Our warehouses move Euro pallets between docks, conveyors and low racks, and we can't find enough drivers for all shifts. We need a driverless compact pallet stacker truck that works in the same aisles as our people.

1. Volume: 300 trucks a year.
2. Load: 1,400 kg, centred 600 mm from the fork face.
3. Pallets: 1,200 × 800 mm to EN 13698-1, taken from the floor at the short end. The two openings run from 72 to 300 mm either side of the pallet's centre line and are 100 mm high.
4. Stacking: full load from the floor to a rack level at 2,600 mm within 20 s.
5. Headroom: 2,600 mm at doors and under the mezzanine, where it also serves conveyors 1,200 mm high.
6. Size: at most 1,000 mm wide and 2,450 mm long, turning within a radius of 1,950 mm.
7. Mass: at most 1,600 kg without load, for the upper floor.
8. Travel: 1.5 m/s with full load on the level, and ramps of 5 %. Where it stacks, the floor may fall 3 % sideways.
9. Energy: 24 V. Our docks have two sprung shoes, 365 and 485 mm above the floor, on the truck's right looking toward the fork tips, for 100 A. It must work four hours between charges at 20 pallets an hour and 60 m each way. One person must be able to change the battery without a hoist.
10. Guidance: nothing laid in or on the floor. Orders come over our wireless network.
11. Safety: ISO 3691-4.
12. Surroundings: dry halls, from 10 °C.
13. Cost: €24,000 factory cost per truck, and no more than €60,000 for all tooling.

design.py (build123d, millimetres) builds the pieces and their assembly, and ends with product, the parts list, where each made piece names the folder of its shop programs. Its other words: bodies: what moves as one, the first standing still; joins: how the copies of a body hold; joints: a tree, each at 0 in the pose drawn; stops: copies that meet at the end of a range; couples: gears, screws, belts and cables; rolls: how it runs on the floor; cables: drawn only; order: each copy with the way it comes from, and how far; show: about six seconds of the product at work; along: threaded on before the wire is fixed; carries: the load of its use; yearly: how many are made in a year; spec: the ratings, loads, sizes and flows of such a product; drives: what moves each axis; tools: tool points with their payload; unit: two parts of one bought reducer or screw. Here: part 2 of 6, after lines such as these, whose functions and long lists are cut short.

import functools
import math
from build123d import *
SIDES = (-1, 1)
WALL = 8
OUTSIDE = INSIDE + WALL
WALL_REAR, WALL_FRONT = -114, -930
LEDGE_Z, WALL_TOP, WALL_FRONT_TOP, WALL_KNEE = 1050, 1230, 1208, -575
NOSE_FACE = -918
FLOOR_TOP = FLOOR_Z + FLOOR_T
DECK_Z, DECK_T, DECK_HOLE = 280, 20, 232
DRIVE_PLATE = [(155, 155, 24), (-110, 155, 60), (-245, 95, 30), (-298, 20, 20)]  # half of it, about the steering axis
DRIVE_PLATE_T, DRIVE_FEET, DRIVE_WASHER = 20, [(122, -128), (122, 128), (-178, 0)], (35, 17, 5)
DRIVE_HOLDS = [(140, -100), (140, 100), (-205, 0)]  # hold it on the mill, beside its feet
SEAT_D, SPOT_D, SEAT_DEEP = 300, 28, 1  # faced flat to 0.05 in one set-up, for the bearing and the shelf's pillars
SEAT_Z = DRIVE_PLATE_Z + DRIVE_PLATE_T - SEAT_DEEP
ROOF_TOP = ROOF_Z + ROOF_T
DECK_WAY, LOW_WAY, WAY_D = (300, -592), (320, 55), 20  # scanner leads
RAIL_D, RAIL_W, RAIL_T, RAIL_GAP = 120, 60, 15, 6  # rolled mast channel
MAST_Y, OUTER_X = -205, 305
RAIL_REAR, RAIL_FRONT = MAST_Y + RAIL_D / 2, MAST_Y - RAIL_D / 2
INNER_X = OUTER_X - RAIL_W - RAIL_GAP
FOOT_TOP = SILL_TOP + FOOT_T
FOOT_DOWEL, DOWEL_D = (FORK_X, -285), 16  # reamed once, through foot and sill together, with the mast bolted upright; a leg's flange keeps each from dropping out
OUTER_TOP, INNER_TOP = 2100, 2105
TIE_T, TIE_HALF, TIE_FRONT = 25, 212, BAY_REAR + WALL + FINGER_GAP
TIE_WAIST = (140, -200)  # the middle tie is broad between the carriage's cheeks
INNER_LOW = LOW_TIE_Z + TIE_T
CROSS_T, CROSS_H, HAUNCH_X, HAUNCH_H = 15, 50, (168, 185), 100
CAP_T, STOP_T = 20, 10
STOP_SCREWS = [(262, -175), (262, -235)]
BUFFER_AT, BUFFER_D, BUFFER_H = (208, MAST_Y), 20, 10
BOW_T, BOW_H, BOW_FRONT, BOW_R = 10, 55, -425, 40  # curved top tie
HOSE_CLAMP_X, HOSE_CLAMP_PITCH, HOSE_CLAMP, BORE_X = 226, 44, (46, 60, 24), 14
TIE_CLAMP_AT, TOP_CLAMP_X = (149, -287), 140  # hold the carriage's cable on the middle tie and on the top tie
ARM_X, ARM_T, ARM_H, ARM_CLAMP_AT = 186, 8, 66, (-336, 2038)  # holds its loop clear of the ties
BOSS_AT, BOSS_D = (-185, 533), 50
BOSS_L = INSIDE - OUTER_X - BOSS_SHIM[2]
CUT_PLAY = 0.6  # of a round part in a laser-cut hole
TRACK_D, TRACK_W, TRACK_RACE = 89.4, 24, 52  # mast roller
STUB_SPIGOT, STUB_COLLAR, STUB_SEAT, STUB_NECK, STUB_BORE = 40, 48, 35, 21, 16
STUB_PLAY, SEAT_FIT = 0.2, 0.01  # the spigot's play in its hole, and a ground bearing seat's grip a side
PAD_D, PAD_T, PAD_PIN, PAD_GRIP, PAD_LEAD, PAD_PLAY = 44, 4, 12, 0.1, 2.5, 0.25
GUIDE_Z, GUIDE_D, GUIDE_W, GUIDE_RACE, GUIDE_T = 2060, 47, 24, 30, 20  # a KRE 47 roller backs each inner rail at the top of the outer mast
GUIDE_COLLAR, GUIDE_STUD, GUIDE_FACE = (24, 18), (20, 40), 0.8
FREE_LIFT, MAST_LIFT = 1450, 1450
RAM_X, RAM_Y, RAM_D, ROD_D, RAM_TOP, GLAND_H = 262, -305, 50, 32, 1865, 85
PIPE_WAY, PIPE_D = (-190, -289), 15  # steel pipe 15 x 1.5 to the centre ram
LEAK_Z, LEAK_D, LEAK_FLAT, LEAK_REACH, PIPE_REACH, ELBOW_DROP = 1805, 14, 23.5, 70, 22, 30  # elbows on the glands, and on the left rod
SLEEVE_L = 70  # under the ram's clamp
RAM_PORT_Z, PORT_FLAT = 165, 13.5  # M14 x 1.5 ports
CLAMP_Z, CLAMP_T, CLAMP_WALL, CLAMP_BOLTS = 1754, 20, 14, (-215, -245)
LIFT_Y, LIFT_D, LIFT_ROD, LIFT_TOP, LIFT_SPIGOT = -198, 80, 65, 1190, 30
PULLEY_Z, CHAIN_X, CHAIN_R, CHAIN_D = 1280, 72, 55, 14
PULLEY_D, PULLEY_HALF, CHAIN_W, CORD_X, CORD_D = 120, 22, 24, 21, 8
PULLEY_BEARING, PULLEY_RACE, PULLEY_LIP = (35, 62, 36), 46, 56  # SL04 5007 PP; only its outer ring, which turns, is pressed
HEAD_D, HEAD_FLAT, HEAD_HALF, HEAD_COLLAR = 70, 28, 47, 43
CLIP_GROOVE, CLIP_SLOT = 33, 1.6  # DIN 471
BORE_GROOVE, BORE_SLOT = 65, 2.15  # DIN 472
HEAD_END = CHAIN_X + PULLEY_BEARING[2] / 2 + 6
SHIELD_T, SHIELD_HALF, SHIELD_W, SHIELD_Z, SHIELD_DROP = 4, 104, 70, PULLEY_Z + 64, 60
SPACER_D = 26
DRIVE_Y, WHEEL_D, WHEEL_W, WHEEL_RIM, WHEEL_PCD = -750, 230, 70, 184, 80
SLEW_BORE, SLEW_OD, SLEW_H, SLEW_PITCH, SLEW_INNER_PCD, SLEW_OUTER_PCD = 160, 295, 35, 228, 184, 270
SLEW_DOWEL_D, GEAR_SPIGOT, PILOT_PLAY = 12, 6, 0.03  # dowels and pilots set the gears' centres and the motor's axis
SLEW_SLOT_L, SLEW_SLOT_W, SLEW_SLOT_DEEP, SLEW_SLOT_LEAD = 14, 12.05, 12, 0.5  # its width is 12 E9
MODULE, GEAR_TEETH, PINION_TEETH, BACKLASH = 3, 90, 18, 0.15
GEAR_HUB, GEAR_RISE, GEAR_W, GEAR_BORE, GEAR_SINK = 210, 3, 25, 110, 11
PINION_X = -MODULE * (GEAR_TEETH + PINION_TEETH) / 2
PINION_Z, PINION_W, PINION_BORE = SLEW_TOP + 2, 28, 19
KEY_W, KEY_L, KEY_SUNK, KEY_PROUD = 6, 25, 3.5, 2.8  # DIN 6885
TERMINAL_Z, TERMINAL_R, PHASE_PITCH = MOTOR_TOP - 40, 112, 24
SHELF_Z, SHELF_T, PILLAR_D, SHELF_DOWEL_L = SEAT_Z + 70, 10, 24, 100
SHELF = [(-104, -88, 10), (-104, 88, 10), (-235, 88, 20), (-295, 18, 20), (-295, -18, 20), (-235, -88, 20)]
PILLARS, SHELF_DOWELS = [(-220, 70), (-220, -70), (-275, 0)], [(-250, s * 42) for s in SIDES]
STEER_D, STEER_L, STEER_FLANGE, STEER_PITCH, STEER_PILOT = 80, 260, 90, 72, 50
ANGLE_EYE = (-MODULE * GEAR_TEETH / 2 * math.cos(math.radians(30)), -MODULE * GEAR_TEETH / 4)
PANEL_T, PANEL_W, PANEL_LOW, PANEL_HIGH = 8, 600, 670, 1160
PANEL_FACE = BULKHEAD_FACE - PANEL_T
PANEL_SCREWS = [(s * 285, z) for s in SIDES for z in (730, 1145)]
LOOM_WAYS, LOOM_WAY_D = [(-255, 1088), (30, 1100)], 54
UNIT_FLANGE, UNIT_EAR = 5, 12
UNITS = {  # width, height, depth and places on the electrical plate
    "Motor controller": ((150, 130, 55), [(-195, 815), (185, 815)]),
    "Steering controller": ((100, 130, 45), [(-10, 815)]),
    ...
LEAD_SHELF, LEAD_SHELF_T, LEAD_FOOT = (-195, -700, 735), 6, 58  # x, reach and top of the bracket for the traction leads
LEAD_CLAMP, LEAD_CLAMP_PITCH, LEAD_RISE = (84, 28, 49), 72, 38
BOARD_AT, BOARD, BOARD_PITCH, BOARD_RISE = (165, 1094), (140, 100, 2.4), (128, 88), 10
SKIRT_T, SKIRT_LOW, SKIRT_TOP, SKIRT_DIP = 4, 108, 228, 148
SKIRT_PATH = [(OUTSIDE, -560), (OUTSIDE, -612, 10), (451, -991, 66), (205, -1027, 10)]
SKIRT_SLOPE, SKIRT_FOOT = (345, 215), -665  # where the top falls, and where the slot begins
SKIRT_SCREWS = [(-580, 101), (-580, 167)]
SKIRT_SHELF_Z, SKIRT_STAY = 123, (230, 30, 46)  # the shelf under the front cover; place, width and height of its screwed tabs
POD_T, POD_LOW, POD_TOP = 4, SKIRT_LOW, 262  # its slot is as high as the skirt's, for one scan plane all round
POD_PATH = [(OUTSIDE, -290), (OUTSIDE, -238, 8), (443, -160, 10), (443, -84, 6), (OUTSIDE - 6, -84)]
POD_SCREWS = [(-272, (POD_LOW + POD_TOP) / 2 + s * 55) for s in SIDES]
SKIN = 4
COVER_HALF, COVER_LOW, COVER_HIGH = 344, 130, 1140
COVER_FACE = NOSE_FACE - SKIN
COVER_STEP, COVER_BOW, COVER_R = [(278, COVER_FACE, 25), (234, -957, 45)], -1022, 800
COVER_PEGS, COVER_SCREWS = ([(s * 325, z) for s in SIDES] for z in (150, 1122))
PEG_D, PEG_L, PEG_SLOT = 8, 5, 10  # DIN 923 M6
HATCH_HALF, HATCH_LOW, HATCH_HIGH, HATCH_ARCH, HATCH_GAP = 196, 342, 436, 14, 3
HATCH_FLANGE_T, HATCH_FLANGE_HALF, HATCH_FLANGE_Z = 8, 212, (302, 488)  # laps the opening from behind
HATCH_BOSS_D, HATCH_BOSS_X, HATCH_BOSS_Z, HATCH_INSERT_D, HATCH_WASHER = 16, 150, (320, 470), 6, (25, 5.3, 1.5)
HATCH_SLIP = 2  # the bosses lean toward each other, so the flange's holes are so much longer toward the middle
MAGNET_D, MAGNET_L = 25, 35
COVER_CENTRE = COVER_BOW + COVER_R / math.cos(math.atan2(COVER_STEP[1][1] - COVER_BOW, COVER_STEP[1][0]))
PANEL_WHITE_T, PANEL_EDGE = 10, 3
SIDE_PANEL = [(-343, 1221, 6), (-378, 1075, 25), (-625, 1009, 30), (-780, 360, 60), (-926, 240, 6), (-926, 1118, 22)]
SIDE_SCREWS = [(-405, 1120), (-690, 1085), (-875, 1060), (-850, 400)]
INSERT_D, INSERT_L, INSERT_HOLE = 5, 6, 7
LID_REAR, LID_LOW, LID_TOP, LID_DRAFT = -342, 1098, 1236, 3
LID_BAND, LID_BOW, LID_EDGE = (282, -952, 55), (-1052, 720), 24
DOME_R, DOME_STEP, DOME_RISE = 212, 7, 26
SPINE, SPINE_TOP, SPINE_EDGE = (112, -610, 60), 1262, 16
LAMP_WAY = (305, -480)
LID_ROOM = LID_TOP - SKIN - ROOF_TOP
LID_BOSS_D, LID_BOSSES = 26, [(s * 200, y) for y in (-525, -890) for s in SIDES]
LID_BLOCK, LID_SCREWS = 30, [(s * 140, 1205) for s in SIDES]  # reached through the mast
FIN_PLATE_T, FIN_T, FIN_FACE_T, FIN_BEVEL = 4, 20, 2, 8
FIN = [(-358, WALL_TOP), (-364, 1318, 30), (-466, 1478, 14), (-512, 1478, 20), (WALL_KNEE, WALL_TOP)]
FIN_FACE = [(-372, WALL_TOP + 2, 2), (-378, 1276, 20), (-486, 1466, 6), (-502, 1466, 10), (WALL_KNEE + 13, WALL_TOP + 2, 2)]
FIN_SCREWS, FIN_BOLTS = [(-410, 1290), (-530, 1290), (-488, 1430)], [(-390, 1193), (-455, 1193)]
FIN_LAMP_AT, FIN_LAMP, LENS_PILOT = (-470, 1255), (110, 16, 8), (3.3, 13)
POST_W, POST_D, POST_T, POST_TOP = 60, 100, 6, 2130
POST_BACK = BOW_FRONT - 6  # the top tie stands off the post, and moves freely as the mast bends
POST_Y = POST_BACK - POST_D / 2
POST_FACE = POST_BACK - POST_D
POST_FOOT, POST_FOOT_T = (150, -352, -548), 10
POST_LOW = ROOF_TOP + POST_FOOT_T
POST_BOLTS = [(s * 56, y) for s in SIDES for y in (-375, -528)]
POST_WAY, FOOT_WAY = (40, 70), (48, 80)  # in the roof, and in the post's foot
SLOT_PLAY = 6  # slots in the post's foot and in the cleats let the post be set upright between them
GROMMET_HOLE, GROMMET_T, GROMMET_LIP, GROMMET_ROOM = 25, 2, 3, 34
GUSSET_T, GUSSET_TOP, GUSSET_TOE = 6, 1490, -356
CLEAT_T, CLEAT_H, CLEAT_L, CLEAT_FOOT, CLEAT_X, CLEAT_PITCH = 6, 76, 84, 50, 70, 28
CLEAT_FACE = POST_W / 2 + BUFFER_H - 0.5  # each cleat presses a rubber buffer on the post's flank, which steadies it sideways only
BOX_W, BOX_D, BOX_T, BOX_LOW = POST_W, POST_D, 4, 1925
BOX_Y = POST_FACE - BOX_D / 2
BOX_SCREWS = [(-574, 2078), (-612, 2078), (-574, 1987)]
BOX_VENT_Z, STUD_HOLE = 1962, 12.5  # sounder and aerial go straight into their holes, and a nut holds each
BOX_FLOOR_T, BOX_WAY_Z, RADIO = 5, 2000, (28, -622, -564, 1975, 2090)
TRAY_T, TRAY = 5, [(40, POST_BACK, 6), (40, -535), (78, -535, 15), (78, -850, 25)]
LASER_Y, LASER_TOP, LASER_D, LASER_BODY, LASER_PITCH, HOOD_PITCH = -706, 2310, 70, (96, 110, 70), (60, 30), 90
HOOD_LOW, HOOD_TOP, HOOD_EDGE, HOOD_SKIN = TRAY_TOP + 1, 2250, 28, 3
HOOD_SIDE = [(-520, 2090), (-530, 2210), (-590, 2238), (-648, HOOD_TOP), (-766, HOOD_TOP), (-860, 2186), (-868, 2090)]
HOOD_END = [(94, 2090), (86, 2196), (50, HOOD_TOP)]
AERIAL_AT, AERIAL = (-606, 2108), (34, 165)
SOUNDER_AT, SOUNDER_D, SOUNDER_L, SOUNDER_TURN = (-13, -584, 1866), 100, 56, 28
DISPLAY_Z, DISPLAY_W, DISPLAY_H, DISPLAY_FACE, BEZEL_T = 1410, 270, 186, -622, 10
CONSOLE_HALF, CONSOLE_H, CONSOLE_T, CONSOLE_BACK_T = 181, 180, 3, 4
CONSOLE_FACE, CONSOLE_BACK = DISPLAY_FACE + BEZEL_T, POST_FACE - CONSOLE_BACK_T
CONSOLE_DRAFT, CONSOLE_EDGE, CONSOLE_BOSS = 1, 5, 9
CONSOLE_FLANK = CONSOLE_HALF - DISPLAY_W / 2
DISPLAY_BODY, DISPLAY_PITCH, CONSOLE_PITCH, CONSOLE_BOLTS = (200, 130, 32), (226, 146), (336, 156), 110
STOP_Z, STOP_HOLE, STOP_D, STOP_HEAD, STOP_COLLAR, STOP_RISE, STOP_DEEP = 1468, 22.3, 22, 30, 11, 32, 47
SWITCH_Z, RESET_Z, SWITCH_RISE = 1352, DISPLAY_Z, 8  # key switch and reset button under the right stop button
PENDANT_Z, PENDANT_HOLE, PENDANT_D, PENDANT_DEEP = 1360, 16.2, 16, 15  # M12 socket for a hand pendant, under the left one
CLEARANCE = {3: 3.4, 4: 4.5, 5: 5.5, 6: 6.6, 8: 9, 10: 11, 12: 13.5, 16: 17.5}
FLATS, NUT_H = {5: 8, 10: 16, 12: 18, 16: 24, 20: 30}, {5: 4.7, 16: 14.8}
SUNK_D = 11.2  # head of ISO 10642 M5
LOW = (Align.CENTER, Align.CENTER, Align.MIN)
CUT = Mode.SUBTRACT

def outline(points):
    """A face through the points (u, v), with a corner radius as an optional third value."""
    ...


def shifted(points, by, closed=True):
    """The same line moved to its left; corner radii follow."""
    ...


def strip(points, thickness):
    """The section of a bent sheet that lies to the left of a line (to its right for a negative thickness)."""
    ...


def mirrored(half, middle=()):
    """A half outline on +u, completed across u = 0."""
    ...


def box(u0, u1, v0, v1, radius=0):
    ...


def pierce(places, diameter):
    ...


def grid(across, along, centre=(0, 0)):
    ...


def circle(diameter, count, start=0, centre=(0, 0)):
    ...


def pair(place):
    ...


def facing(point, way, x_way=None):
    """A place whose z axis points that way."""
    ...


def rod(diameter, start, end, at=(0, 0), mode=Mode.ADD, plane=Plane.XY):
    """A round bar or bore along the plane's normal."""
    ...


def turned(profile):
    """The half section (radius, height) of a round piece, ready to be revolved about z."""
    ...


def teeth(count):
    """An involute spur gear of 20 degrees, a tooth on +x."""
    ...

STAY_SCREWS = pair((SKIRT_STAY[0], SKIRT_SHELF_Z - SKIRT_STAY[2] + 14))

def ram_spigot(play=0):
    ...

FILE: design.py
def make_ram_clamp():
    ring = RAM_D / 2 + CLAMP_WALL
    with BuildPart() as clamp:
        with BuildSketch():
            add(outline([(OUTER_X, CLAMP_BOLTS[0] + 15), (OUTER_X, RAIL_FRONT - 1), (RAM_X - ring, RAIL_FRONT - 1, 25), (RAM_X - ring, RAM_Y - ring, 30),
                         (OUTER_X + 15, RAM_Y - ring, 40), (OUTER_X + 15, CLAMP_BOLTS[0] + 15, 5)]))
            pierce([(RAM_X, RAM_Y)], RAM_D + CUT_PLAY)
        extrude(amount=CLAMP_T / 2, both=True)
        for y in CLAMP_BOLTS:
            rod(CLEARANCE[8], OUTER_X, OUTER_X + 15, (y, 0), CUT, Plane.YZ)
    return clamp.part


def bush(outer, bore, length, lead=0.5):
    with BuildPart() as sleeve:
        Cylinder(outer / 2, length, align=LOW)
        chamfer(sleeve.edges().filter_by(GeomType.CIRCLE), lead)
        Hole(bore / 2)
    return sleeve.part


def make_mast_boss():
    return bush(BOSS_D, 16, BOSS_L, 1)


def make_low_tie():
    with BuildPart() as tie:
        with BuildSketch():
            add(outline(mirrored([(INNER_X, RAIL_REAR), (INNER_X, RAIL_FRONT), (TIE_HALF, RAIL_FRONT - 15, 15), (TIE_HALF, TIE_FRONT, 15)])))
            pierce([(0, LIFT_Y)], LIFT_SPIGOT + CUT_PLAY)
        extrude(amount=TIE_T)
    return tie.part


def make_middle_tie():
    tongue = LIFT_D / 2 + 10
    with BuildPart() as tie:
        with BuildSketch():
            add(outline(mirrored([(tongue, LIFT_Y + tongue, 40), (tongue, TIE_WAIST[1], 10), (*TIE_WAIST, 25), (TIE_WAIST[0], RAIL_FRONT, 12),
                                  (TIE_HALF, RAIL_FRONT), (TIE_HALF, TIE_FRONT, 15)])))
            pierce([(0, LIFT_Y)], LIFT_D + CUT_PLAY)
            pierce(pair((CHAIN_X, LIFT_Y - CHAIN_R)), CLEARANCE[16])
            pierce([PIPE_WAY], WAY_D)
            pierce([(TIE_CLAMP_AT[0] + s * HOSE_CLAMP_PITCH / 2, TIE_CLAMP_AT[1]) for s in SIDES], 6)
        extrude(amount=TIE_T)
    return tie.part


def make_cross_tie():
    """One joins the inner rails' tops; another, turned over, is the rib of the low tie."""
    with BuildPart() as tie:
        with BuildSketch(Plane.XZ):
            add(outline(mirrored([(HAUNCH_X[0], -CROSS_H, 15), (HAUNCH_X[1], -HAUNCH_H), (TIE_HALF, -HAUNCH_H), (TIE_HALF, 0)])))
        extrude(amount=CROSS_T)
    return tie.part


def make_cord_arm():
    with BuildPart() as arm:
        with BuildSketch(Plane.YZ):
            root, tip = RAIL_FRONT - CROSS_T, ARM_CLAMP_AT[0] - HOSE_CLAMP[0] / 2 - 5
            add(outline([(tip, -ARM_H / 2, 8), (root, -ARM_H / 2), (root, ARM_H / 2), (tip, ARM_H / 2, 8)]))
            pierce([(ARM_CLAMP_AT[0], s * HOSE_CLAMP_PITCH / 2) for s in SIDES], 6)
        extrude(amount=ARM_T)
    return arm.part


def make_rail_cap():
    """Takes the side ram's push; the carriage's rollers go in through its mouth."""
    tips, web = INNER_X - RAIL_W, INNER_X - RAIL_T
    with BuildPart() as cap:
        with BuildSketch():
            add(outline([(tips, RAIL_REAR), (tips, RAIL_REAR - RAIL_T), (web, RAIL_REAR - RAIL_T), (web, RAIL_FRONT + RAIL_T), (tips, RAIL_FRONT + RAIL_T),
                         (tips, RAIL_FRONT - 30, 15), (RAM_X - 25, RAM_Y - 35, 20), (OUTER_X, RAM_Y - 35, 25), (OUTER_X, RAIL_REAR, 8)]))
            pierce([(RAM_X, RAM_Y)], CLEARANCE[12])
            pierce(STOP_SCREWS, 8)
        extrude(amount=CAP_T / 2, both=True)
    return cap.part


def make_carriage_stop():
    """Its rubber buffer meets the carriage's roller just as the centre ram ends its stroke, so it never takes the ram's force."""
    with BuildPart() as stop:
        with BuildSketch():
            add(box(INNER_X - RAIL_W, STOP_SCREWS[0][0] + 22, RAIL_FRONT + 10, RAIL_REAR - 10, 8))
            pierce(STOP_SCREWS, CLEARANCE[8])
            pierce([BUFFER_AT], 6)
        extrude(amount=STOP_T / 2, both=True)
    return stop.part


def make_stub_axle():
    spigot, collar, seat, bore, end = (STUB_SPIGOT - STUB_PLAY) / 2, STUB_COLLAR / 2, STUB_SEAT / 2 + SEAT_FIT, STUB_BORE / 2, STUB_NECK + TRACK_W
    with BuildPart() as stub:
        revolve(turned([(0, -RAIL_T), (spigot - 1, -RAIL_T), (spigot, 1 - RAIL_T), (spigot, 0), (collar, 0), (collar, STUB_NECK - 1), (collar - 1, STUB_NECK),
                        (seat, STUB_NECK), (seat, end - 1), (seat - 1, end), (0, end)]), Axis.Z)  # m5 seat
        revolve(turned([(0, end), (0, end - PAD_PIN - 3), (bore, end - PAD_PIN - 3), (bore, end - 0.5), (bore + 0.5, end)]), Axis.Z, mode=CUT)
    return stub.part


def make_thrust_pad():
    """Keeps the roller on its stub and bears sideways on the rail's web, which also keeps the pad in."""
    head, pin_r = PAD_D / 2, (STUB_BORE + PAD_GRIP) / 2
    with BuildPart() as pad:
        revolve(turned([(0, -PAD_PIN), (pin_r - 0.8, -PAD_PIN), (pin_r, 0.8 - PAD_PIN), (pin_r, 0), (head, 0), (head, PAD_T - PAD_LEAD),
                        (head - PAD_LEAD, PAD_T), (0, PAD_T)]), Axis.Z)
    return pad.part


def make_pulley_head():
    body, collar, seat, width = HEAD_D / 2, HEAD_COLLAR / 2, (PULLEY_BEARING[0] - SEAT_FIT) / 2, PULLEY_BEARING[2]
    inner, outer = CHAIN_X - width / 2, CHAIN_X + width / 2
    half = [(body, HEAD_HALF - 1), (body - 1, HEAD_HALF), (collar, HEAD_HALF), (collar, inner), (seat, inner), (seat, outer), (CLIP_GROOVE / 2, outer),
            (CLIP_GROOVE / 2, outer + CLIP_SLOT), (seat, outer + CLIP_SLOT), (seat, HEAD_END - 1), (seat - 1, HEAD_END), (0, HEAD_END)]
    with BuildPart() as head:
        revolve(turned([(r, -z) for r, z in half[::-1]] + half), Axis.Z)
        with Locations(*[(0, s * (HEAD_FLAT + 10), 0) for s in SIDES]):
            Box(HEAD_D, 20, 2 * HEAD_END, mode=CUT)
        rod(CLEARANCE[12], -HEAD_D, HEAD_D, mode=CUT, plane=Plane.XZ)
    return head.part


def make_chain_pulley():
    """A tread for the leaf chain and, beside it, a groove for the carriage's cable."""
    rim, tread, cord, seat, width = PULLEY_D / 2, CHAIN_R - CHAIN_D / 2, CHAIN_R - CORD_D / 2, PULLEY_BEARING[1] / 2 - SEAT_FIT, PULLEY_BEARING[2]
    end, lip = CORD_X + CORD_D / 2 + 4, PULLEY_LIP / 2
    with BuildPart() as pulley:
        revolve(turned([(lip, -PULLEY_HALF), (rim - 0.5, -PULLEY_HALF), (rim, 0.5 - PULLEY_HALF), (rim, -CHAIN_W / 2), (tread, -CHAIN_W / 2), (tread, CHAIN_W / 2), (rim, CHAIN_W / 2),
                        (rim, CORD_X - CORD_D / 2 - 0.5), (cord, CORD_X - CORD_D / 2 - 0.5), (cord, CORD_X + CORD_D / 2 + 0.5), (rim, CORD_X + CORD_D / 2 + 0.5), (rim, end - 0.5),
                        (rim - 0.5, end), (seat + 1, end), (seat, end - 1), (seat, width / 2 + BORE_SLOT), (BORE_GROOVE / 2, width / 2 + BORE_SLOT),
                        (BORE_GROOVE / 2, width / 2), (seat, width / 2), (seat, -width / 2), (lip, -width / 2)]), Axis.Z)  # N6 seat
    return pulley.part


def make_shield_spacer():
    return bush(SPACER_D, CLEARANCE[12], SHIELD_Z - PULLEY_Z - HEAD_FLAT)


def make_chain_shield():
    with BuildPart() as shield:
        extrude(Plane.XZ * strip(mirrored([(SHIELD_HALF, -SHIELD_DROP), (SHIELD_HALF, 0, SHIELD_T)]), -SHIELD_T), SHIELD_W / 2, both=True)
        rod(CLEARANCE[12], 0, SHIELD_T, mode=CUT)
    return shield.part


# ---------------------------------------------------------------- steering
GEAR_SCREWS, MOTOR_SCREWS = circle(SLEW_INNER_PCD, 6, 30), circle(SLEW_INNER_PCD, 6)
SLEW_SCREWS, SLEW_DOWELS = circle(SLEW_OUTER_PCD, 8, 22.5), circle(SLEW_OUTER_PCD, 2, 90)
SLEW_HOLE_AT, SLEW_SLOT_AT = SLEW_DOWELS
STEER_SCREWS = grid(STEER_PITCH, STEER_PITCH, (PINION_X, 0))


def make_drive_plate():
    with BuildPart() as plate:
        with BuildSketch():
            add(outline(DRIVE_PLATE + [(x, -y, r) for x, y, r in DRIVE_PLATE[::-1]]))
            pierce([(0, 0)], DECK_HOLE)
            pierce(DRIVE_FEET, CLEARANCE[16])
            pierce(DRIVE_HOLDS, CLEARANCE[6])
            pierce(SLEW_SCREWS, 10)
            pierce([SLEW_HOLE_AT], SLEW_DOWEL_D)
            pierce(PILLARS, 8)
            pierce(SHELF_DOWELS, DOWEL_D)
        extrude(amount=DRIVE_PLATE_T)
        with BuildSketch(Plane.XY.offset(DRIVE_PLATE_T)):
            Circle(SEAT_D / 2)
            with Locations(*PILLARS):
                Circle(SPOT_D / 2)
        extrude(amount=-SEAT_DEEP, mode=CUT)
        with BuildSketch(Plane.XY.offset(DRIVE_PLATE_T - SEAT_DEEP)):
            with Locations(SLEW_SLOT_AT):
                SlotOverall(SLEW_SLOT_L, SLEW_SLOT_W, rotation=90)
        extrude(amount=-SLEW_SLOT_DEEP, mode=CUT)
        chamfer(plate.edges(Select.LAST).group_by(Axis.Z)[-1], SLEW_SLOT_LEAD)
    return plate.part


def make_steering_gear():
    """Its spigot shares the slewing ring's bore with the gearbox's, and its own bore centres the motor."""
    top, spigot, bore = GEAR_RISE + GEAR_W, (SLEW_BORE - PILOT_PLAY) / 2, GEAR_BORE / 2
    with BuildPart() as gear:
        extrude(Plane.XY.offset(GEAR_RISE) * teeth(GEAR_TEETH), GEAR_W)
        Cylinder(GEAR_HUB / 2, GEAR_RISE, align=LOW)
        revolve(turned([(0, -GEAR_SPIGOT), (spigot - 1, -GEAR_SPIGOT), (spigot, 1 - GEAR_SPIGOT), (spigot, 0), (0, 0)]), Axis.Z)
        revolve(turned([(0, -GEAR_SPIGOT), (bore + 1, -GEAR_SPIGOT), (bore, 1 - GEAR_SPIGOT), (bore, top - 1), (bore + 1, top), (0, top)]), Axis.Z, mode=CUT)
        with Locations(*[(x, y, top) for x, y in GEAR_SCREWS]):
            CounterBoreHole(CLEARANCE[10] / 2, 9, GEAR_SINK)
        with Locations(*[(x, y, top) for x, y in MOTOR_SCREWS]):
            Hole(4)
    return gear.part


def make_steering_pinion():
    bore = PINION_BORE / 2
    with BuildPart() as pinion:
        extrude(teeth(PINION_TEETH), PINION_W)
        revolve(turned([(0, 0), (bore + 0.5, 0), (bore, 0.5), (bore, PINION_W - 0.5), (bore + 0.5, PINION_W), (0, PINION_W)]), Axis.Z, mode=CUT)
        extrude(box(0, bore + KEY_PROUD, -KEY_W / 2, KEY_W / 2), PINION_W, mode=CUT)
    return pinion.part


def make_steering_shelf():
    with BuildPart() as shelf:
        with BuildSketch():
            add(outline(SHELF))
            pierce([(PINION_X, 0)], STEER_PILOT)
            pierce(SHELF_DOWELS, DOWEL_D)
            pierce(PILLARS, CLEARANCE[8])
            pierce(STEER_SCREWS, 6)
            pierce([ANGLE_EYE], 12)
        extrude(amount=SHELF_T)
    return shelf.part


def make_shelf_pillar():
    return bush(PILLAR_D, CLEARANCE[8], SHELF_Z - SEAT_Z)


# ---------------------------------------------------------------- battery and electrics
def unit_screws(size, centre=(0, 0)):
    """Two ears on a narrow unit, four on a wide one."""
    along = size[1] + UNIT_EAR
    return grid(size[0] - 24, along, centre) if size[0] > 90 else [(centre[0], centre[1] + s * along / 2) for s in SIDES]


UNIT_SCREWS = [p for size, places in UNITS.values() for centre in places for p in unit_screws(size, centre)]
BOARD_SCREWS = grid(*BOARD_PITCH, BOARD_AT)
LEAD_SHELF_SCREWS = [(LEAD_SHELF[0] + s * PHASE_PITCH, LEAD_SHELF[2] - LEAD_FOOT / 2) for s in SIDES]
LEAD_CLAMP_AT = (LEAD_SHELF[0], LEAD_SHELF[1] + LEAD_CLAMP[1] / 2)
LEAD_CLAMP_SCREWS = [(LEAD_CLAMP_AT[0] + s * LEAD_CLAMP_PITCH / 2, LEAD_CLAMP_AT[1]) for s in SIDES]


def make_electrical_plate():
    with BuildPart() as plate:
        with BuildSketch(Plane.XZ):
            add(box(-PANEL_W / 2, PANEL_W / 2, PANEL_LOW, PANEL_HIGH, 8))
            pierce(LOOM_WAYS, LOOM_WAY_D + 4)
            pierce(PANEL_SCREWS, CLEARANCE[6])
            pierce(UNIT_SCREWS + LEAD_SHELF_SCREWS, 5)
            pierce(BOARD_SCREWS, 3)
        extrude(amount=PANEL_T)
    return plate.part


def make_lead_bracket():
    """Takes the swing of the traction leads off the controller's studs."""
    x, reach, top = LEAD_SHELF
    with BuildPart() as bracket:
        extrude(Plane.YZ.offset(x) * strip([(PANEL_FACE, top - LEAD_FOOT), (PANEL_FACE, top, 2 * LEAD_SHELF_T), (reach, top)], LEAD_SHELF_T), LEAD_CLAMP[0] / 2 + 4, both=True)
        for place in LEAD_SHELF_SCREWS:
            rod(CLEARANCE[5], -PANEL_FACE, LEAD_SHELF_T - PANEL_FACE, place, CUT, Plane.XZ)
        for place in LEAD_CLAMP_SCREWS:
            rod(5, top - LEAD_SHELF_T, top, place, CUT)
    return bracket.part


def make_distribution_board():
    with BuildPart() as board:
        with BuildSketch():
            Rectangle(*BOARD[:2])
            pierce(grid(*BOARD_PITCH), 3.2)
        extrude(amount=BOARD[2])
    return board.part


# ---------------------------------------------------------------- skirt
def make_skirt():
    line = mirrored(SKIRT_PATH)
    flank, front = (Vector(*b[:2]) - Vector(*a[:2]) for a, b in (SKIRT_PATH[1:3], SKIRT_PATH[2:4]))
    with BuildPart() as skirt:
        extrude(Plane.XY.offset(SKIRT_LOW) * strip(line, SKIRT_T), SKIRT_TOP - SKIRT_LOW)
        foot = SKIRT_PATH[:2] + [(OUTSIDE + flank.X / flank.Y * (SKIRT_FOOT - SKIRT_PATH[1][1]), SKIRT_FOOT)]
        for s in SIDES:
            extrude(Plane.XY.offset(FLOOR_TOP + 1) * strip([(s * p[0], *p[1:]) for p in foot], s * SKIRT_T), SKIRT_LOW - FLOOR_TOP - 1)
        with BuildSketch(Plane.XZ.offset(-WALL_FRONT)):
            add(outline(mirrored([(SKIRT_SLOPE[0], SKIRT_TOP), (SKIRT_SLOPE[1], SKIRT_DIP)])))
        extrude(amount=150, mode=CUT)
        for place in SKIRT_SCREWS:
            rod(CLEARANCE[8], -OUTSIDE - SKIRT_T, OUTSIDE + SKIRT_T, place, CUT, Plane.YZ)
    return skirt.part


def make_skirt_cap():
    with BuildPart() as cap:
        with BuildSketch():
            add(outline(mirrored(SKIRT_PATH)))
            add(box(-500, OUTSIDE, -1100, -500), mode=CUT)
            add(box(0, 500, SKIRT_FOOT + 20, -500), mode=CUT)
        extrude(amount=SKIRT_T / 2, both=True)
    return cap.part


def make_skirt_shelf():
    """Backs the skirt's low front, and shuts the way up behind the front cover."""
    with BuildPart() as shelf:
        with BuildSketch():
            add(outline(mirrored(SKIRT_PATH)))
            add(box(-COVER_HALF, COVER_HALF, -1100, NOSE_FACE), mode=Mode.INTERSECT)
        extrude(amount=SKIRT_T)
    return shelf.part


def make_skirt_stay():
    with BuildPart() as stay:
        with BuildSketch(Plane.XZ):
            add(outline(mirrored([(SKIRT_STAY[1] / 2, 0), (SKIRT_STAY[1] / 2, -SKIRT_STAY[2], 8)])))
            pierce([(0, STAY_SCREWS[0][1] - SKIRT_SHELF_Z)], CLEARANCE[8])
        extrude(amount=WALL)
    return stay.part

def make_scanner_pod():
    with BuildPart() as pod:
        extrude(strip(POD_PATH, -POD_T), (POD_TOP - POD_LOW) / 2, both=True)
        for y, z in POD_SCREWS:
            rod(CLEARANCE[6], OUTSIDE, OUTSIDE + POD_T, (y, z - (POD_TOP + POD_LOW) / 2), CUT, Plane.YZ)
    return pod.part


def make_pod_cap():
    with BuildPart() as cap:
        with BuildSketch():
            add(outline([POD_PATH[1][:2], *POD_PATH[2:4], (OUTSIDE, POD_PATH[3][1])]))
            add(box(OUTSIDE - 1, OUTSIDE + 6, POD_PATH[0][1], POD_PATH[1][1] + 6), mode=CUT)
        extrude(amount=POD_T / 2, both=True)
    return cap.part


# ---------------------------------------------------------------- covers
HATCH_TURN, HATCH_FLANGE_TURN = (math.asin(half / COVER_R) for half in (HATCH_HALF, HATCH_FLANGE_HALF))


def hatch_fixings(depth, across=HATCH_BOSS_D):
    """The four places behind the front cover where a disc lies with its rim on the bow, z inward."""
    reach = math.sqrt((COVER_R - SKIN - depth) ** 2 - (across / 2) ** 2)
    turn = math.degrees(math.asin(HATCH_BOSS_X / COVER_R))
    return [Pos(0, COVER_CENTRE, z) * Rot(0, 0, s * turn) * facing((0, -reach, 0), (0, 1, 0)) for s in SIDES for z in HATCH_BOSS_Z]


def cover_line(half=COVER_HALF):
    """The front cover's outer face, in plan."""
    return mirrored([(half, COVER_FACE), *COVER_STEP], [(0, COVER_BOW, COVER_R)])


def hatch_outline(grown, half=HATCH_HALF):
    half, low, high = half + grown, HATCH_LOW - grown, HATCH_HIGH + grown
    return outline(mirrored([(half, low, 8 + grown), (half, high, 8 + grown)], [(0, high + 2 * HATCH_ARCH, 1200 + grown)]))


def cover_slot(x, z):
    """Drops over a shoulder screw."""
    return box(x - PEG_SLOT / 2, x + PEG_SLOT / 2, COVER_LOW - 10, z + PEG_SLOT / 2, 4)


def make_front_cover():
    with BuildPart() as cover:
        extrude(Plane.XY.offset(COVER_LOW) * strip(cover_line(), -SKIN), COVER_HIGH - COVER_LOW)
        extrude(Plane.XZ.offset(-NOSE_FACE) * hatch_outline(HATCH_GAP), 100, mode=CUT)
        with BuildSketch(Plane.XZ.offset(-NOSE_FACE)):
            with Locations(*COVER_SCREWS):
                Circle(CLEARANCE[6] / 2)
            add([cover_slot(x, z) for x, z in COVER_PEGS])
        extrude(amount=SKIN, mode=CUT)
    return cover.part


def make_hatch():
    """Shuts the opening before the steering gear. It is bonded to its flange, which is screwed to the front cover from inside."""
    with BuildPart() as hatch:
        extrude(Plane.XY.offset(HATCH_LOW) * strip(cover_line(), -SKIN), HATCH_HIGH + 2 * HATCH_ARCH - HATCH_LOW)
        edges = [Plane.XZ.offset(-y) * hatch_outline(0, (COVER_CENTRE - y) * math.tan(HATCH_TURN)) for y in (COVER_STEP[1][1], COVER_BOW)]
        loft(edges, ruled=True, mode=Mode.INTERSECT)  # square to the bowed face
    return hatch.part


def make_hatch_flange():
    low, high = HATCH_FLANGE_Z
    spread = (COVER_CENTRE - COVER_BOW) * math.tan(HATCH_FLANGE_TURN)
    with BuildPart() as flange:
        with BuildSketch(Plane.XY.offset(low)):
            with Locations((0, COVER_CENTRE)):
                Circle(COVER_R - SKIN)
                Circle(COVER_R - SKIN - HATCH_FLANGE_T, mode=CUT)
            add(outline([(0, COVER_CENTRE), *pair((spread, COVER_BOW))]), mode=Mode.INTERSECT)
        extrude(amount=high - low)
        for place in hatch_fixings(0):
            with BuildSketch(Plane(place).offset(-1)), Locations((-math.copysign(HATCH_SLIP / 2, place.position.X), 0)):
                SlotCenterToCenter(HATCH_SLIP, HATCH_BOSS_D + 1)
            extrude(amount=HATCH_FLANGE_T + 2, mode=CUT)
    return flange.part


def make_hatch_boss():
    """Bonded behind the front cover; it places the hatch's flange, and takes an insert."""
    return make_ring(HATCH_BOSS_D, HATCH_INSERT_D, 0, HATCH_FLANGE_T)


def side_panel(hand):
    """Its back lies on z = 0; x runs along the truck."""
    with BuildPart() as panel:
        extrude(outline([(hand * y, z, r) for y, z, r in SIDE_PANEL]), PANEL_WHITE_T)
        chamfer(panel.faces().sort_by(Axis.Z)[-1].edges(), PANEL_EDGE)
        for y, z in SIDE_SCREWS:
            rod(INSERT_D, 0, INSERT_HOLE, (hand * y, z), CUT)
    return panel.part


def make_side_panel_left():
    return side_panel(-1)


def make_side_panel_right():
    return side_panel(1)


def drafted(plan, low, top, draft, edge, inset):
    """A raised pad on a counter-clockwise plan, with leaning sides and a round top edge."""
    lean, side = math.tan(math.radians(draft)), inset / math.cos(math.radians(draft))
    with BuildPart() as pad:
        loft([Plane.XY.offset(z) * outline(shifted(plan, side + lean * (z - low))) for z in (low, top - inset)], ruled=True)
        fillet(pad.edges().group_by(Axis.Z)[-1], edge - inset)
    return pad.part


@functools.cache
def lid_form(inset):
    """The top cover as a solid, running on past its trim lines."""
    low, rear = LID_LOW - 20, LID_REAR + 90
    apron = WALL_FRONT - (WALL_FRONT_TOP - low) * math.tan(math.radians(LID_DRAFT))
    shoulder = [(rear, low - inset), (rear, WALL_TOP), (WALL_KNEE, WALL_TOP, 400), (WALL_FRONT, WALL_FRONT_TOP, 22), (apron, low - inset)]
    band = mirrored([(-LID_BAND[0], rear, 40), (-LID_BAND[0], *LID_BAND[1:])], [(0, *LID_BOW)])
    spine = mirrored([(-SPINE[0], rear, 50), (-SPINE[0], *SPINE[1:])])
    sphere = (DOME_R ** 2 + DOME_RISE ** 2) / (2 * DOME_RISE)
    with BuildPart() as dome:
        Cone(DOME_R + 22 - inset * math.sqrt(2), DOME_R - 38 - inset * math.sqrt(2), 60, align=LOW)
        with Locations((0, 0, 13 + DOME_STEP + DOME_RISE - sphere)):
            Sphere(sphere - inset, rotation=(90, 0, 0), mode=Mode.INTERSECT)
        fillet(dome.edges().group_by(Axis.Z)[-1], SKIN + 2 - inset)
    with BuildPart() as form:
        extrude(Plane.YZ * outline(shifted(shoulder, inset)), COVER_HALF + 20, both=True)
        add(drafted(band, low, LID_TOP, LID_DRAFT, LID_EDGE, inset))
        add(Pos(0, DRIVE_Y, LID_TOP - 13) * dome.part)
        add(drafted(spine, LID_TOP - 13, SPINE_TOP, 35, SPINE_EDGE, inset))
    return form.part


def lid_slot():
    return box(-POST_W / 2 - 3, POST_W / 2 + 3, POST_FACE - 3, LID_REAR + 20, 6)


def make_top_cover():
    with BuildPart() as lid:
        add(lid_form(0))
        add(lid_form(SKIN), mode=CUT)
        extrude(Plane.XY.offset(LID_LOW) * box(-COVER_HALF, COVER_HALF, -1100, LID_REAR), 300, mode=Mode.INTERSECT)
        extrude(Plane.XY.offset(LID_LOW) * lid_slot(), 300, mode=CUT)
    return lid.part


def make_cover_boss():
    """Carries a magnet that stands on the roof plate."""
    with BuildPart() as boss:
        Cylinder(LID_BOSS_D / 2, LID_ROOM - MAGNET_L, align=LOW)
    return boss.part


def make_cover_block():
    with BuildPart() as block:
        Box(LID_BLOCK, LID_BLOCK, LID_ROOM, align=LOW)
        rod(INSERT_D, -LID_BLOCK / 2, INSERT_HOLE - LID_BLOCK / 2, (0, LID_SCREWS[0][1] - ROOF_TOP), CUT, Plane.XZ)
    return block.part


def make_fin_plate():
    with BuildPart() as plate:
        with BuildSketch(Plane.YZ):
            add(outline([(FIN_FACE[0][0], ROOF_TOP + 2, 4), FIN_FACE[0][:2], *FIN_FACE[1:-1], FIN_FACE[-1][:2], (FIN_FACE[-1][0], ROOF_TOP + 2, 4)]))
            pierce(FIN_SCREWS, CLEARANCE[4])
            pierce(FIN_BOLTS, CLEARANCE[5])
            with Locations((LAMP_WAY[1], WALL_TOP)):
                SlotOverall(62, 6, rotation=90, mode=CUT)  # the lamp's lead goes down here
        extrude(amount=FIN_PLATE_T / 2, both=True)
    return plate.part


def fin_lens(hand):
    """A light guide whose bevelled edge glows; its back lies on z = 0."""
    with BuildPart() as lens:
        extrude(outline([(hand * p[0], *p[1:]) for p in FIN]), FIN_T)
        chamfer([e for e in lens.faces().sort_by(Axis.Z)[-1].edges() if e.center().Y > WALL_TOP + 1], FIN_BEVEL)
        with BuildSketch():
            with Locations((hand * FIN_LAMP_AT[0], FIN_LAMP_AT[1])):
                SlotOverall(*FIN_LAMP[:2])
        extrude(amount=FIN_LAMP[2], mode=CUT)
        for y, z in FIN_SCREWS:
            rod(LENS_PILOT[0], 0, LENS_PILOT[1], (hand * y, z), CUT)
    return lens.part


def make_fin_lens_left():
    return fin_lens(-1)


def make_fin_lens_right():
    return fin_lens(1)


def make_fin_face():
    with BuildPart() as face:
        extrude(Plane.YZ * outline(FIN_FACE), FIN_FACE_T / 2, both=True)
    return face.part


# ---------------------------------------------------------------- post
CONSOLE_SCREWS = [(0, DISPLAY_Z + s * CONSOLE_BOLTS / 2) for s in SIDES]
LASER_SCREWS = grid(*LASER_PITCH, (0, LASER_Y))


def tube(width, depth, wall):
    with BuildSketch() as section:
        RectangleRounded(width, depth, 2 * wall)
        RectangleRounded(width - 2 * wall, depth - 2 * wall, wall, mode=CUT)
    return section.sketch


def make_post():
    with BuildPart() as post:
        extrude(tube(POST_W, POST_D, POST_T), POST_TOP - POST_LOW)
        for x, z in CONSOLE_SCREWS:
            rod(6, 0, POST_D, (x, z - POST_LOW), CUT, Plane.XZ)
        for z in (DISPLAY_Z, BOX_WAY_Z):
            rod(GROMMET_HOLE, 0, POST_D, (0, z - POST_LOW), CUT, Plane.XZ)
    return post.part


def make_post_foot():
    with BuildPart() as foot:
        with BuildSketch():
            add(box(-POST_FOOT[0] / 2, POST_FOOT[0] / 2, POST_FOOT[2], POST_FOOT[1], 12))
            with Locations((0, POST_Y)):
                RectangleRounded(*FOOT_WAY, 12, mode=CUT)
            with Locations(*POST_BOLTS):
                SlotCenterToCenter(SLOT_PLAY, CLEARANCE[10], mode=CUT)
        extrude(amount=POST_FOOT_T)
    return foot.part


def make_post_gusset():
    with BuildPart() as gusset:
        with BuildSketch(Plane.YZ):
            add(outline([(POST_BACK, POST_LOW), (GUSSET_TOE, POST_LOW), (GUSSET_TOE, POST_LOW + 160, 60), (POST_BACK + 8, GUSSET_TOP), (POST_BACK, GUSSET_TOP)]))
        extrude(amount=GUSSET_T / 2, both=True)
    return gusset.part


def make_post_cleat():
    line = [(CLEAT_FACE + CLEAT_FOOT, BOW_FRONT), (CLEAT_FACE, BOW_FRONT, 2 * CLEAT_T), (CLEAT_FACE, BOW_FRONT - CLEAT_L)]
    with BuildPart() as cleat:
        extrude(strip(line, CLEAT_T), CLEAT_H / 2, both=True)
        with BuildSketch(Plane.XZ.offset(-BOW_FRONT)), Locations(*[(CLEAT_X, s * CLEAT_PITCH / 2) for s in SIDES]):
            SlotCenterToCenter(SLOT_PLAY, CLEARANCE[8])
        extrude(amount=CLEAT_T, mode=CUT)
        rod(6, CLEAT_FACE, CLEAT_FACE + CLEAT_T, (POST_Y, 0), CUT, Plane.YZ)
    return cleat.part


def make_radio_box():
    with BuildPart() as case:
        extrude(tube(BOX_W, BOX_D, BOX_T), POST_TOP - BOX_LOW)
        rod(GROMMET_ROOM, -BOX_D, 0, (0, BOX_WAY_Z - BOX_LOW), CUT, Plane.XZ)
        for y, z in BOX_SCREWS:
            rod(CLEARANCE[4], -BOX_W, 0, (y - BOX_Y, z - BOX_LOW), CUT, Plane.YZ)
        rod(CLEARANCE[6], 0, BOX_D, (0, BOX_VENT_Z - BOX_LOW), CUT, Plane.XZ)
        rod(STUD_HOLE, 0, BOX_W, (AERIAL_AT[0] - BOX_Y, AERIAL_AT[1] - BOX_LOW), CUT, Plane.YZ)
    return case.part


def make_box_floor():
    with BuildPart() as floor:
        with BuildSketch():
            with Locations((0, BOX_Y)):
                RectangleRounded(BOX_W, BOX_D, 2 * BOX_T)
            pierce([SOUNDER_AT[:2]], STUD_HOLE)
        extrude(amount=BOX_FLOOR_T)
    return floor.part


def make_laser_tray():
    with BuildPart() as tray:
        with BuildSketch():
            add(outline(mirrored(TRAY)))
            add(box(BOX_T - BOX_W / 2, BOX_W / 2 - BOX_T, BOX_Y - BOX_D / 2 + BOX_T, POST_FACE - 12, BOX_T), mode=CUT)  # the radio goes in here
            pierce(LASER_SCREWS, CLEARANCE[5])
        extrude(amount=TRAY_T)
    return tray.part


@functools.cache
def hood_form(inset):
    with BuildPart() as core:
        extrude(Plane.YZ * outline(shifted(HOOD_SIDE, HOOD_EDGE)), 100, both=True)
        extrude(Plane.XZ * outline(shifted(mirrored(HOOD_END), HOOD_EDGE)), 1000, mode=Mode.INTERSECT)
    with BuildPart() as form:
        add(core.part)
        offset(amount=HOOD_EDGE - inset, kind=Kind.ARC)
    return form.part


def make_hood():
    with BuildPart() as hood:
        add(hood_form(0))
        add(hood_form(HOOD_SKIN), mode=CUT)
        split(bisect_by=Plane.XY.offset(HOOD_LOW))
        rod(LASER_D + 2, HOOD_TOP - 20, HOOD_TOP, (0, LASER_Y), CUT)
        for s in SIDES:
            rod(CLEARANCE[4], HOOD_TOP - 20, HOOD_TOP, (0, LASER_Y + s * HOOD_PITCH / 2), CUT)
    return hood.part


def on_flank(side, height):
    """The middle of the console's flank, z out of it."""
    return facing((side * (CONSOLE_HALF - CONSOLE_FLANK / 2), CONSOLE_FACE + CONSOLE_FLANK / 2, height), (side, -1, 0), (1, side, 0))


STOP_PLACES = [on_flank(s, STOP_Z) for s in SIDES]
SWITCH_PLACE, RESET_PLACE, PENDANT_PLACE = on_flank(1, SWITCH_Z), on_flank(1, RESET_Z), on_flank(-1, PENDANT_Z)


def console_form(inset):
    """The console as a solid, drafted toward its face; inset by its wall, it is the room inside."""
    lean, back = math.tan(math.radians(CONSOLE_DRAFT)), CONSOLE_BACK + 20
    side = lambda half, y: (-half + (CONSOLE_BACK - y) * lean, y)
    knee = CONSOLE_FACE + CONSOLE_FLANK
    plan = mirrored([(-CONSOLE_HALF - (back - knee) * lean, back), (-CONSOLE_HALF, knee, 8), (-DISPLAY_W / 2, CONSOLE_FACE, 8)])
    ends = [(y, DISPLAY_Z + z) for z, y in mirrored([side(CONSOLE_H / 2 - inset, back), side(CONSOLE_H / 2 - inset, CONSOLE_FACE - 5)])]
    with BuildPart() as form:
        extrude(Plane.XY.offset(DISPLAY_Z) * outline(shifted(plan, inset)), CONSOLE_H, both=True)
        extrude(Plane.YZ * outline(ends), 2 * CONSOLE_HALF, both=True, mode=Mode.INTERSECT)
        fillet([e for e in form.edges() if e.center().Y < CONSOLE_BACK and e.bounding_box().size.Z < 5], CONSOLE_EDGE - inset)
        split(bisect_by=Plane.XZ.offset(-CONSOLE_BACK))
    return form.part


def console_moulding():
    """Without the five holes in its flanks."""
    depth = CONSOLE_BACK - CONSOLE_FACE
    taper, bore = depth * math.tan(math.radians(0.6)), INSERT_D / 2
    with BuildPart() as boss:
        revolve(turned([(bore, 0), (CONSOLE_BOSS / 2, 0), (CONSOLE_BOSS / 2 + taper, depth), (bore - taper, depth), (bore, INSERT_HOLE)]), Axis.Z)
    with BuildPart() as room:
        add(console_form(CONSOLE_T))
        with Locations(*[facing((x, CONSOLE_BACK, z), (0, -1, 0)) for x, z in grid(*CONSOLE_PITCH, (0, DISPLAY_Z))]):
            add(boss.part, mode=CUT)
    with BuildPart() as shell:
        add(console_form(0))
        add(room.part, mode=CUT)
        with BuildSketch(Plane.XZ.offset(-CONSOLE_FACE)):
            with Locations((0, DISPLAY_Z)):
                RectangleRounded(DISPLAY_BODY[0] + 1, DISPLAY_BODY[1] + 1, 4)
            with Locations(*grid(*DISPLAY_PITCH, (0, DISPLAY_Z))):
                Circle(CLEARANCE[4] / 2)
        extrude(amount=-CONSOLE_T, mode=CUT)
    return shell.part


def make_console():
    with BuildPart() as console:
        add(console_moulding())
        for place in (*STOP_PLACES, SWITCH_PLACE, RESET_PLACE):
            rod(STOP_HOLE, -2 * CONSOLE_T, 1, mode=CUT, plane=Plane(place))
        rod(PENDANT_HOLE, -2 * CONSOLE_T, 1, mode=CUT, plane=Plane(PENDANT_PLACE))
    return console.part


def make_console_back():
    with BuildPart() as back:
        with BuildSketch(Plane.XZ):
            with Locations((0, DISPLAY_Z)):
                RectangleRounded(2 * CONSOLE_HALF, CONSOLE_H, 4)
            pierce([(0, DISPLAY_Z)], GROMMET_ROOM)
            pierce(CONSOLE_SCREWS, CLEARANCE[6])
            pierce(grid(*CONSOLE_PITCH, (0, DISPLAY_Z)), CLEARANCE[4])
        extrude(amount=CONSOLE_BACK_T)
    return back.part


# ---------------------------------------------------------------- standard parts
def hexagon(across_flats):
    return outline(circle(across_flats / math.cos(math.pi / 6), 6))


@functools.cache
def make_cap_screw(d, length):
    head = {3: 5.5, 4: 7, 5: 8.5, 6: 10, 8: 13, 10: 16, 12: 18}[d] / 2
    with BuildPart() as screw:
        revolve(turned([(0, -length), (0.4 * d, -length), (d / 2, 0.1 * d - length), (d / 2, 0), (head, 0), (head, 0.9 * d), (head - 0.1 * d, d), (0, d)]), Axis.Z)
        extrude(Plane.XY.offset(0.45 * d) * hexagon(0.8 * d), d, mode=CUT)
    return screw.part


@functools.cache
def make_button_screw(d, length):
    head, high = {4: (3.8, 2.2), 4.2: (4, 3.4), 5: (4.75, 2.75), 6: (5.25, 3.3), 8: (7, 4.4)}[d]
    with BuildPart() as screw:
        revolve(turned([(0, -length), (0.4 * d, -length), (d / 2, 0.1 * d - length), (d / 2, 0), (head, 0), (head, 0.2 * high), (0.65 * head, high, high), (0, high)]), Axis.Z)
        extrude(Plane.XY.offset(0.35 * high) * hexagon(0.6 * d), d, mode=CUT)
    return screw.part


@functools.cache
def make_hex_bolt(d, length):
    with BuildPart() as bolt:
        extrude(hexagon(FLATS[d]), 0.625 * d)
        rod(d, -length, 0)
    return bolt.part


@functools.cache
def make_nut(d, thin=False):
    with BuildPart() as nut:
        extrude(hexagon(FLATS[d]), d / 2 if thin else NUT_H[d])
        Hole(d / 2)
    return nut.part


def make_dome_nut():
    with BuildPart() as nut:
        revolve(turned([(0, 0), (6.15, 0), (6.15, 16, 6), (0, 16)]), Axis.Z)
        extrude(hexagon(13), 6.4)
        rod(8, 0, 9.6, mode=CUT)
    return nut.part


def make_shoulder_screw():
    with BuildPart() as screw:
        revolve(turned([(0, -9), (3, -9), (3, 0), (PEG_D / 2, 0), (PEG_D / 2, PEG_L), (6.5, PEG_L), (6.5, PEG_L + 3.1, 1), (0, PEG_L + 3.1)]), Axis.Z)
        extrude(Plane.XY.offset(PEG_L + 1.5) * box(-7, 7, -0.8, 0.8), 2, mode=CUT)
    return screw.part


@functools.cache
def make_sunk_screw(length):
    with BuildPart() as screw:
        revolve(turned([(0, -length), (2, -length), (2.5, 0.5 - length), (2.5, 2.5 - SUNK_D / 2), (SUNK_D / 2, 0), (0, 0)]), Axis.Z)
        extrude(hexagon(3), -2.2, mode=CUT)
    return screw.part


def make_spring_pin(d, length, wall, taper):
    """Drawn driven home; it runs down from z = 0."""
    with BuildPart() as roll:
        with Locations((0, 0, -length / 2)):
            Cylinder(d / 2, length)
            chamfer(roll.edges().filter_by(GeomType.CIRCLE), taper, 0.5 * wall)
            Cylinder(d / 2 - wall, length, mode=CUT)
        with Locations((0, -d / 2, -length / 2)):
            Box(0.12 * d, d, length, mode=CUT)
    return roll.part


def make_washer(outer, bore, thickness):
    return make_ring(outer, bore, 0, thickness)


@functools.cache
def make_ring(outer, bore, start, end):
    with BuildPart() as ring:
        rod(outer, start, end)
        rod(bore, start, end, mode=CUT)
    return ring.part


@functools.cache
def make_race(outer, bore, width, inner):
    """One ring of a rolling bearing; the row of balls is a ridge on the inner ring."""
    ball, middle = min(3, width / 6), width / 2
    r = outer / 2 if inner else bore / 2
    track = [(r, 0), (r, middle - ball), (r + ball, middle), (r, middle + ball), (r, width)]
    far = bore / 2 if inner else outer / 2
    edge = 1 if inner else -1
    with BuildPart() as ring:
        revolve(turned(track + [(far + edge, width), (far, width - 1), (far, 1), (far + edge, 0)]), Axis.Z)
    return ring.part


EXTERNAL_CIRCLIP_T = 1.5  # ring thickness
EXTERNAL_CIRCLIP_LUG = 5.6  # height of the lugs, across the ring
EXTERNAL_CIRCLIP_B = 3.9  # ring's width opposite the gap
EXTERNAL_CIRCLIP_HOLE = 2.5  # plier holes
EXTERNAL_CIRCLIP_WIDE = 5.0  # width of a lug, along the ring
EXTERNAL_CIRCLIP_GROOVE = CLIP_GROOVE  # groove diameter
EXTERNAL_CIRCLIP_GAP = 5.0  # gap between the lugs, fitted


def make_external_circlip_ring():
    inner = EXTERNAL_CIRCLIP_GROOVE / 2  # it sits on the groove's floor
    across = EXTERNAL_CIRCLIP_GAP / 2 + EXTERNAL_CIRCLIP_WIDE / 2  # from the middle to a plier hole
    with BuildPart() as ring:
        with BuildSketch() as flat:
            with Locations((0, 0.2 * EXTERNAL_CIRCLIP_B)):
                Circle(inner + 0.8 * EXTERNAL_CIRCLIP_B)  # off centre: the ring thins towards its lugs
            with Locations((-across, -0.6 * inner), (across, -0.6 * inner)):
                Rectangle(EXTERNAL_CIRCLIP_WIDE, inner + EXTERNAL_CIRCLIP_LUG, align=(Align.CENTER, Align.MAX))
            Circle(inner + EXTERNAL_CIRCLIP_LUG, mode=Mode.INTERSECT)
            Circle(inner, mode=Mode.SUBTRACT)
            Rectangle(EXTERNAL_CIRCLIP_GAP, inner + 2 * EXTERNAL_CIRCLIP_LUG, align=(Align.CENTER, Align.MAX), mode=Mode.SUBTRACT)
            fillet(flat.vertices(), 0.15 * EXTERNAL_CIRCLIP_B)
            down = math.sqrt((inner + EXTERNAL_CIRCLIP_LUG - EXTERNAL_CIRCLIP_HOLE) ** 2 - across**2)
            with Locations((-across, -down), (across, -down)):
                Circle(EXTERNAL_CIRCLIP_HOLE / 2, mode=Mode.SUBTRACT)  # for the pliers
        extrude(amount=EXTERNAL_CIRCLIP_T)
    return ring.part


INTERNAL_CIRCLIP_T = 2  # ring thickness
INTERNAL_CIRCLIP_LUG = 7.3  # height of the lugs, across the ring
INTERNAL_CIRCLIP_B = 5.5  # ring's width opposite the gap
INTERNAL_CIRCLIP_HOLE = 2.5  # plier holes
INTERNAL_CIRCLIP_GROOVE = BORE_GROOVE  # groove diameter
INTERNAL_CIRCLIP_GAP = 8.1  # gap between the lugs, fitted


def make_internal_circlip_ring():
    outer = INTERNAL_CIRCLIP_GROOVE / 2  # it presses on the groove's floor
    reach, across = outer - INTERNAL_CIRCLIP_LUG + INTERNAL_CIRCLIP_HOLE, INTERNAL_CIRCLIP_GAP / 2 + INTERNAL_CIRCLIP_HOLE  # a plier hole from the middle of the ring, and of the gap
    turn = math.asin(across / reach)
    with BuildPart() as ring:
        with BuildSketch() as flat:
            Circle(outer + INTERNAL_CIRCLIP_B)
            with Locations((0, -0.2 * INTERNAL_CIRCLIP_B)):
                Circle(outer - 0.8 * INTERNAL_CIRCLIP_B, mode=Mode.SUBTRACT)  # off centre: the ring thins towards its lugs
            with Locations(Location((0, 0, 0), (0, 0, math.degrees(turn)))):
                with Locations((-INTERNAL_CIRCLIP_GAP / 4, -outer)):
                    Rectangle(2 * INTERNAL_CIRCLIP_HOLE + INTERNAL_CIRCLIP_GAP / 2, 2 * INTERNAL_CIRCLIP_LUG)
            mirror(about=Plane.YZ)
            Circle(outer, mode=Mode.INTERSECT)
            Rectangle(INTERNAL_CIRCLIP_GAP, 2 * outer, align=(Align.CENTER, Align.MAX), mode=Mode.SUBTRACT)
            fillet(flat.vertices(), 0.2 * INTERNAL_CIRCLIP_B)
            with Locations(*[(side * across, -reach * math.cos(turn)) for side in (-1, 1)]):
                Circle(INTERNAL_CIRCLIP_HOLE / 2, mode=Mode.SUBTRACT)  # for the pliers
        extrude(amount=INTERNAL_CIRCLIP_T)
    return ring.part


def key_seat(shaft, z):
    """A key's outline in a shaft along z; the key lies toward +x."""
    with BuildSketch(Plane.YZ.offset(shaft / 2 - KEY_SUNK)) as seat:
        with Locations((0, z)):
            SlotOverall(KEY_L, KEY_W, rotation=90)
    return seat.sketch


PARALLEL_KEY_B = 6  # width
PARALLEL_KEY_H = 6  # height
PARALLEL_KEY_L = KEY_L  # length over the round ends
PARALLEL_KEY_CHAMFER = 0.3  # chamfer of the long edges


def make_parallel_key_key():
    with BuildPart() as key:
        with BuildSketch():
            SlotOverall(PARALLEL_KEY_L, PARALLEL_KEY_B)
        extrude(amount=PARALLEL_KEY_H)
        chamfer(key.faces().sort_by(Axis.Z)[0].edges() + key.faces().sort_by(Axis.Z)[-1].edges(), PARALLEL_KEY_CHAMFER)
    return key.part


def make_standoff():
    with BuildPart() as standoff:
        extrude(hexagon(5.5), BOARD_RISE)
        rod(3, -6, 0)
        rod(3, 3, BOARD_RISE, mode=CUT)
    return standoff.part


# ---------------------------------------------------------------- rams, chains and rollers
PISTON_H, PORT_D, GLAND_THREAD, GLAND_SEAT = 40, 14, 42, 25
RAM_SEAT = RAM_TOP - GLAND_H - GLAND_SEAT - MAST_LIFT - PISTON_H
LIFT_GLAND = LIFT_TOP - 60
LIFT_SEAT = LIFT_GLAND - FREE_LIFT / 2 - PISTON_H
ROD_PORT_Z, LIFT_PORT_Z, LEAK_PORT = INNER_TOP - 45, INNER_LOW + 110, 10


def make_side_ram_barrel():
    with BuildPart() as barrel:
        rod(RAM_D, FOOT_TOP, RAM_TOP - GLAND_H)
        extrude(Plane.XY.offset(FOOT_TOP) * ram_spigot(), -12)
        rod(RAM_D + 6, CLAMP_Z - SLEEVE_L, CLAMP_Z - 0.3)  # the clamp holds it down by this sleeve
        rod(RAM_D - 10, RAM_SEAT, RAM_TOP, mode=CUT)
        rod(GLAND_THREAD, RAM_TOP - GLAND_H - GLAND_SEAT, RAM_TOP, mode=CUT)
        rod(RAM_D - 24, RAM_PORT_Z - 12, RAM_SEAT, mode=CUT)
        rod(PORT_D, 0, RAM_D, (0, RAM_PORT_Z), CUT, Plane.YZ)
    return barrel.part


def make_side_ram_gland():
    with BuildPart() as gland:
        rod(RAM_D, RAM_TOP - GLAND_H, RAM_TOP)
        chamfer(gland.edges().group_by(Axis.Z)[-1], 4)
        rod(GLAND_THREAD, RAM_TOP - GLAND_H - GLAND_SEAT, RAM_TOP - GLAND_H)
        rod(ROD_D + 0.1, RAM_SEAT, RAM_TOP, mode=CUT)
        rod(LEAK_PORT + 8, LEAK_FLAT, RAM_D, (0, LEAK_Z), CUT, Plane.XZ)
        rod(LEAK_PORT, 0, RAM_D, (0, LEAK_Z), CUT, Plane.XZ)
    return gland.part


def make_side_ram_rod():
    with BuildPart() as ram:
        rod(ROD_D, RAM_SEAT, INNER_TOP)
        rod(RAM_D - 10.1, RAM_SEAT, RAM_SEAT + PISTON_H)  # a guide and stop collar that the oil passes: the rod's area lifts
        rod(PORT_D, RAM_SEAT, ROD_PORT_Z + 8, mode=CUT)  # oil for the centre ram rises through the left rod
        rod(22, PORT_FLAT, ROD_D, (0, ROD_PORT_Z), CUT, Plane.XZ)
        rod(PORT_D, 0, ROD_D, (0, ROD_PORT_Z), CUT, Plane.XZ)
        rod(12, INNER_TOP - 26, INNER_TOP, mode=CUT)
    return ram.part


def make_bleed_plug():
    with BuildPart() as plug:
        rod(PORT_D, -8, 0)
        rod(19, 0, 4.5)
        extrude(Plane.XY.offset(4.5) * hexagon(6), -7, mode=CUT)
    return plug.part


def make_elbow(port, reach, size):
    """A swivel elbow: its stud points to -z and its union nut to -y."""
    with BuildPart() as elbow:
        rod(port, -0.6 * port, 0)
        rod(port + 5, 0, reach)
        extrude(Plane.XY.offset(reach) * box(-size / 2, size / 2, -size / 2, size / 2, 3), size / 2, both=True)
        extrude(Plane.XZ.offset(size / 2) * Pos(0, reach) * hexagon(size), ELBOW_DROP - size / 2)
        rod(0.6 * port, -port, reach, mode=CUT)
        rod(0.6 * port, -0.3 * port, ELBOW_DROP, (0, reach), CUT, Plane.XZ)
    return elbow.part


def make_guide_stud():
    """Its collar is eccentric, and is turned by the socket in its head; drawn on centre"""
    head = GUIDE_W + 2 * GUIDE_FACE
    with BuildPart() as stud:
        add(Pos(0, 0, GUIDE_FACE) * make_race(GUIDE_RACE, GUIDE_STUD[0] - 2, GUIDE_W, True))
        rod(GUIDE_RACE, 0, GUIDE_FACE)
        rod(GUIDE_STUD[0], -GUIDE_STUD[1], head)
        rod(GUIDE_COLLAR[0] - PILOT_PLAY, -GUIDE_COLLAR[1], 0)
        extrude(Plane.XY.offset(head) * hexagon(10), -8, mode=CUT)
    return stud.part
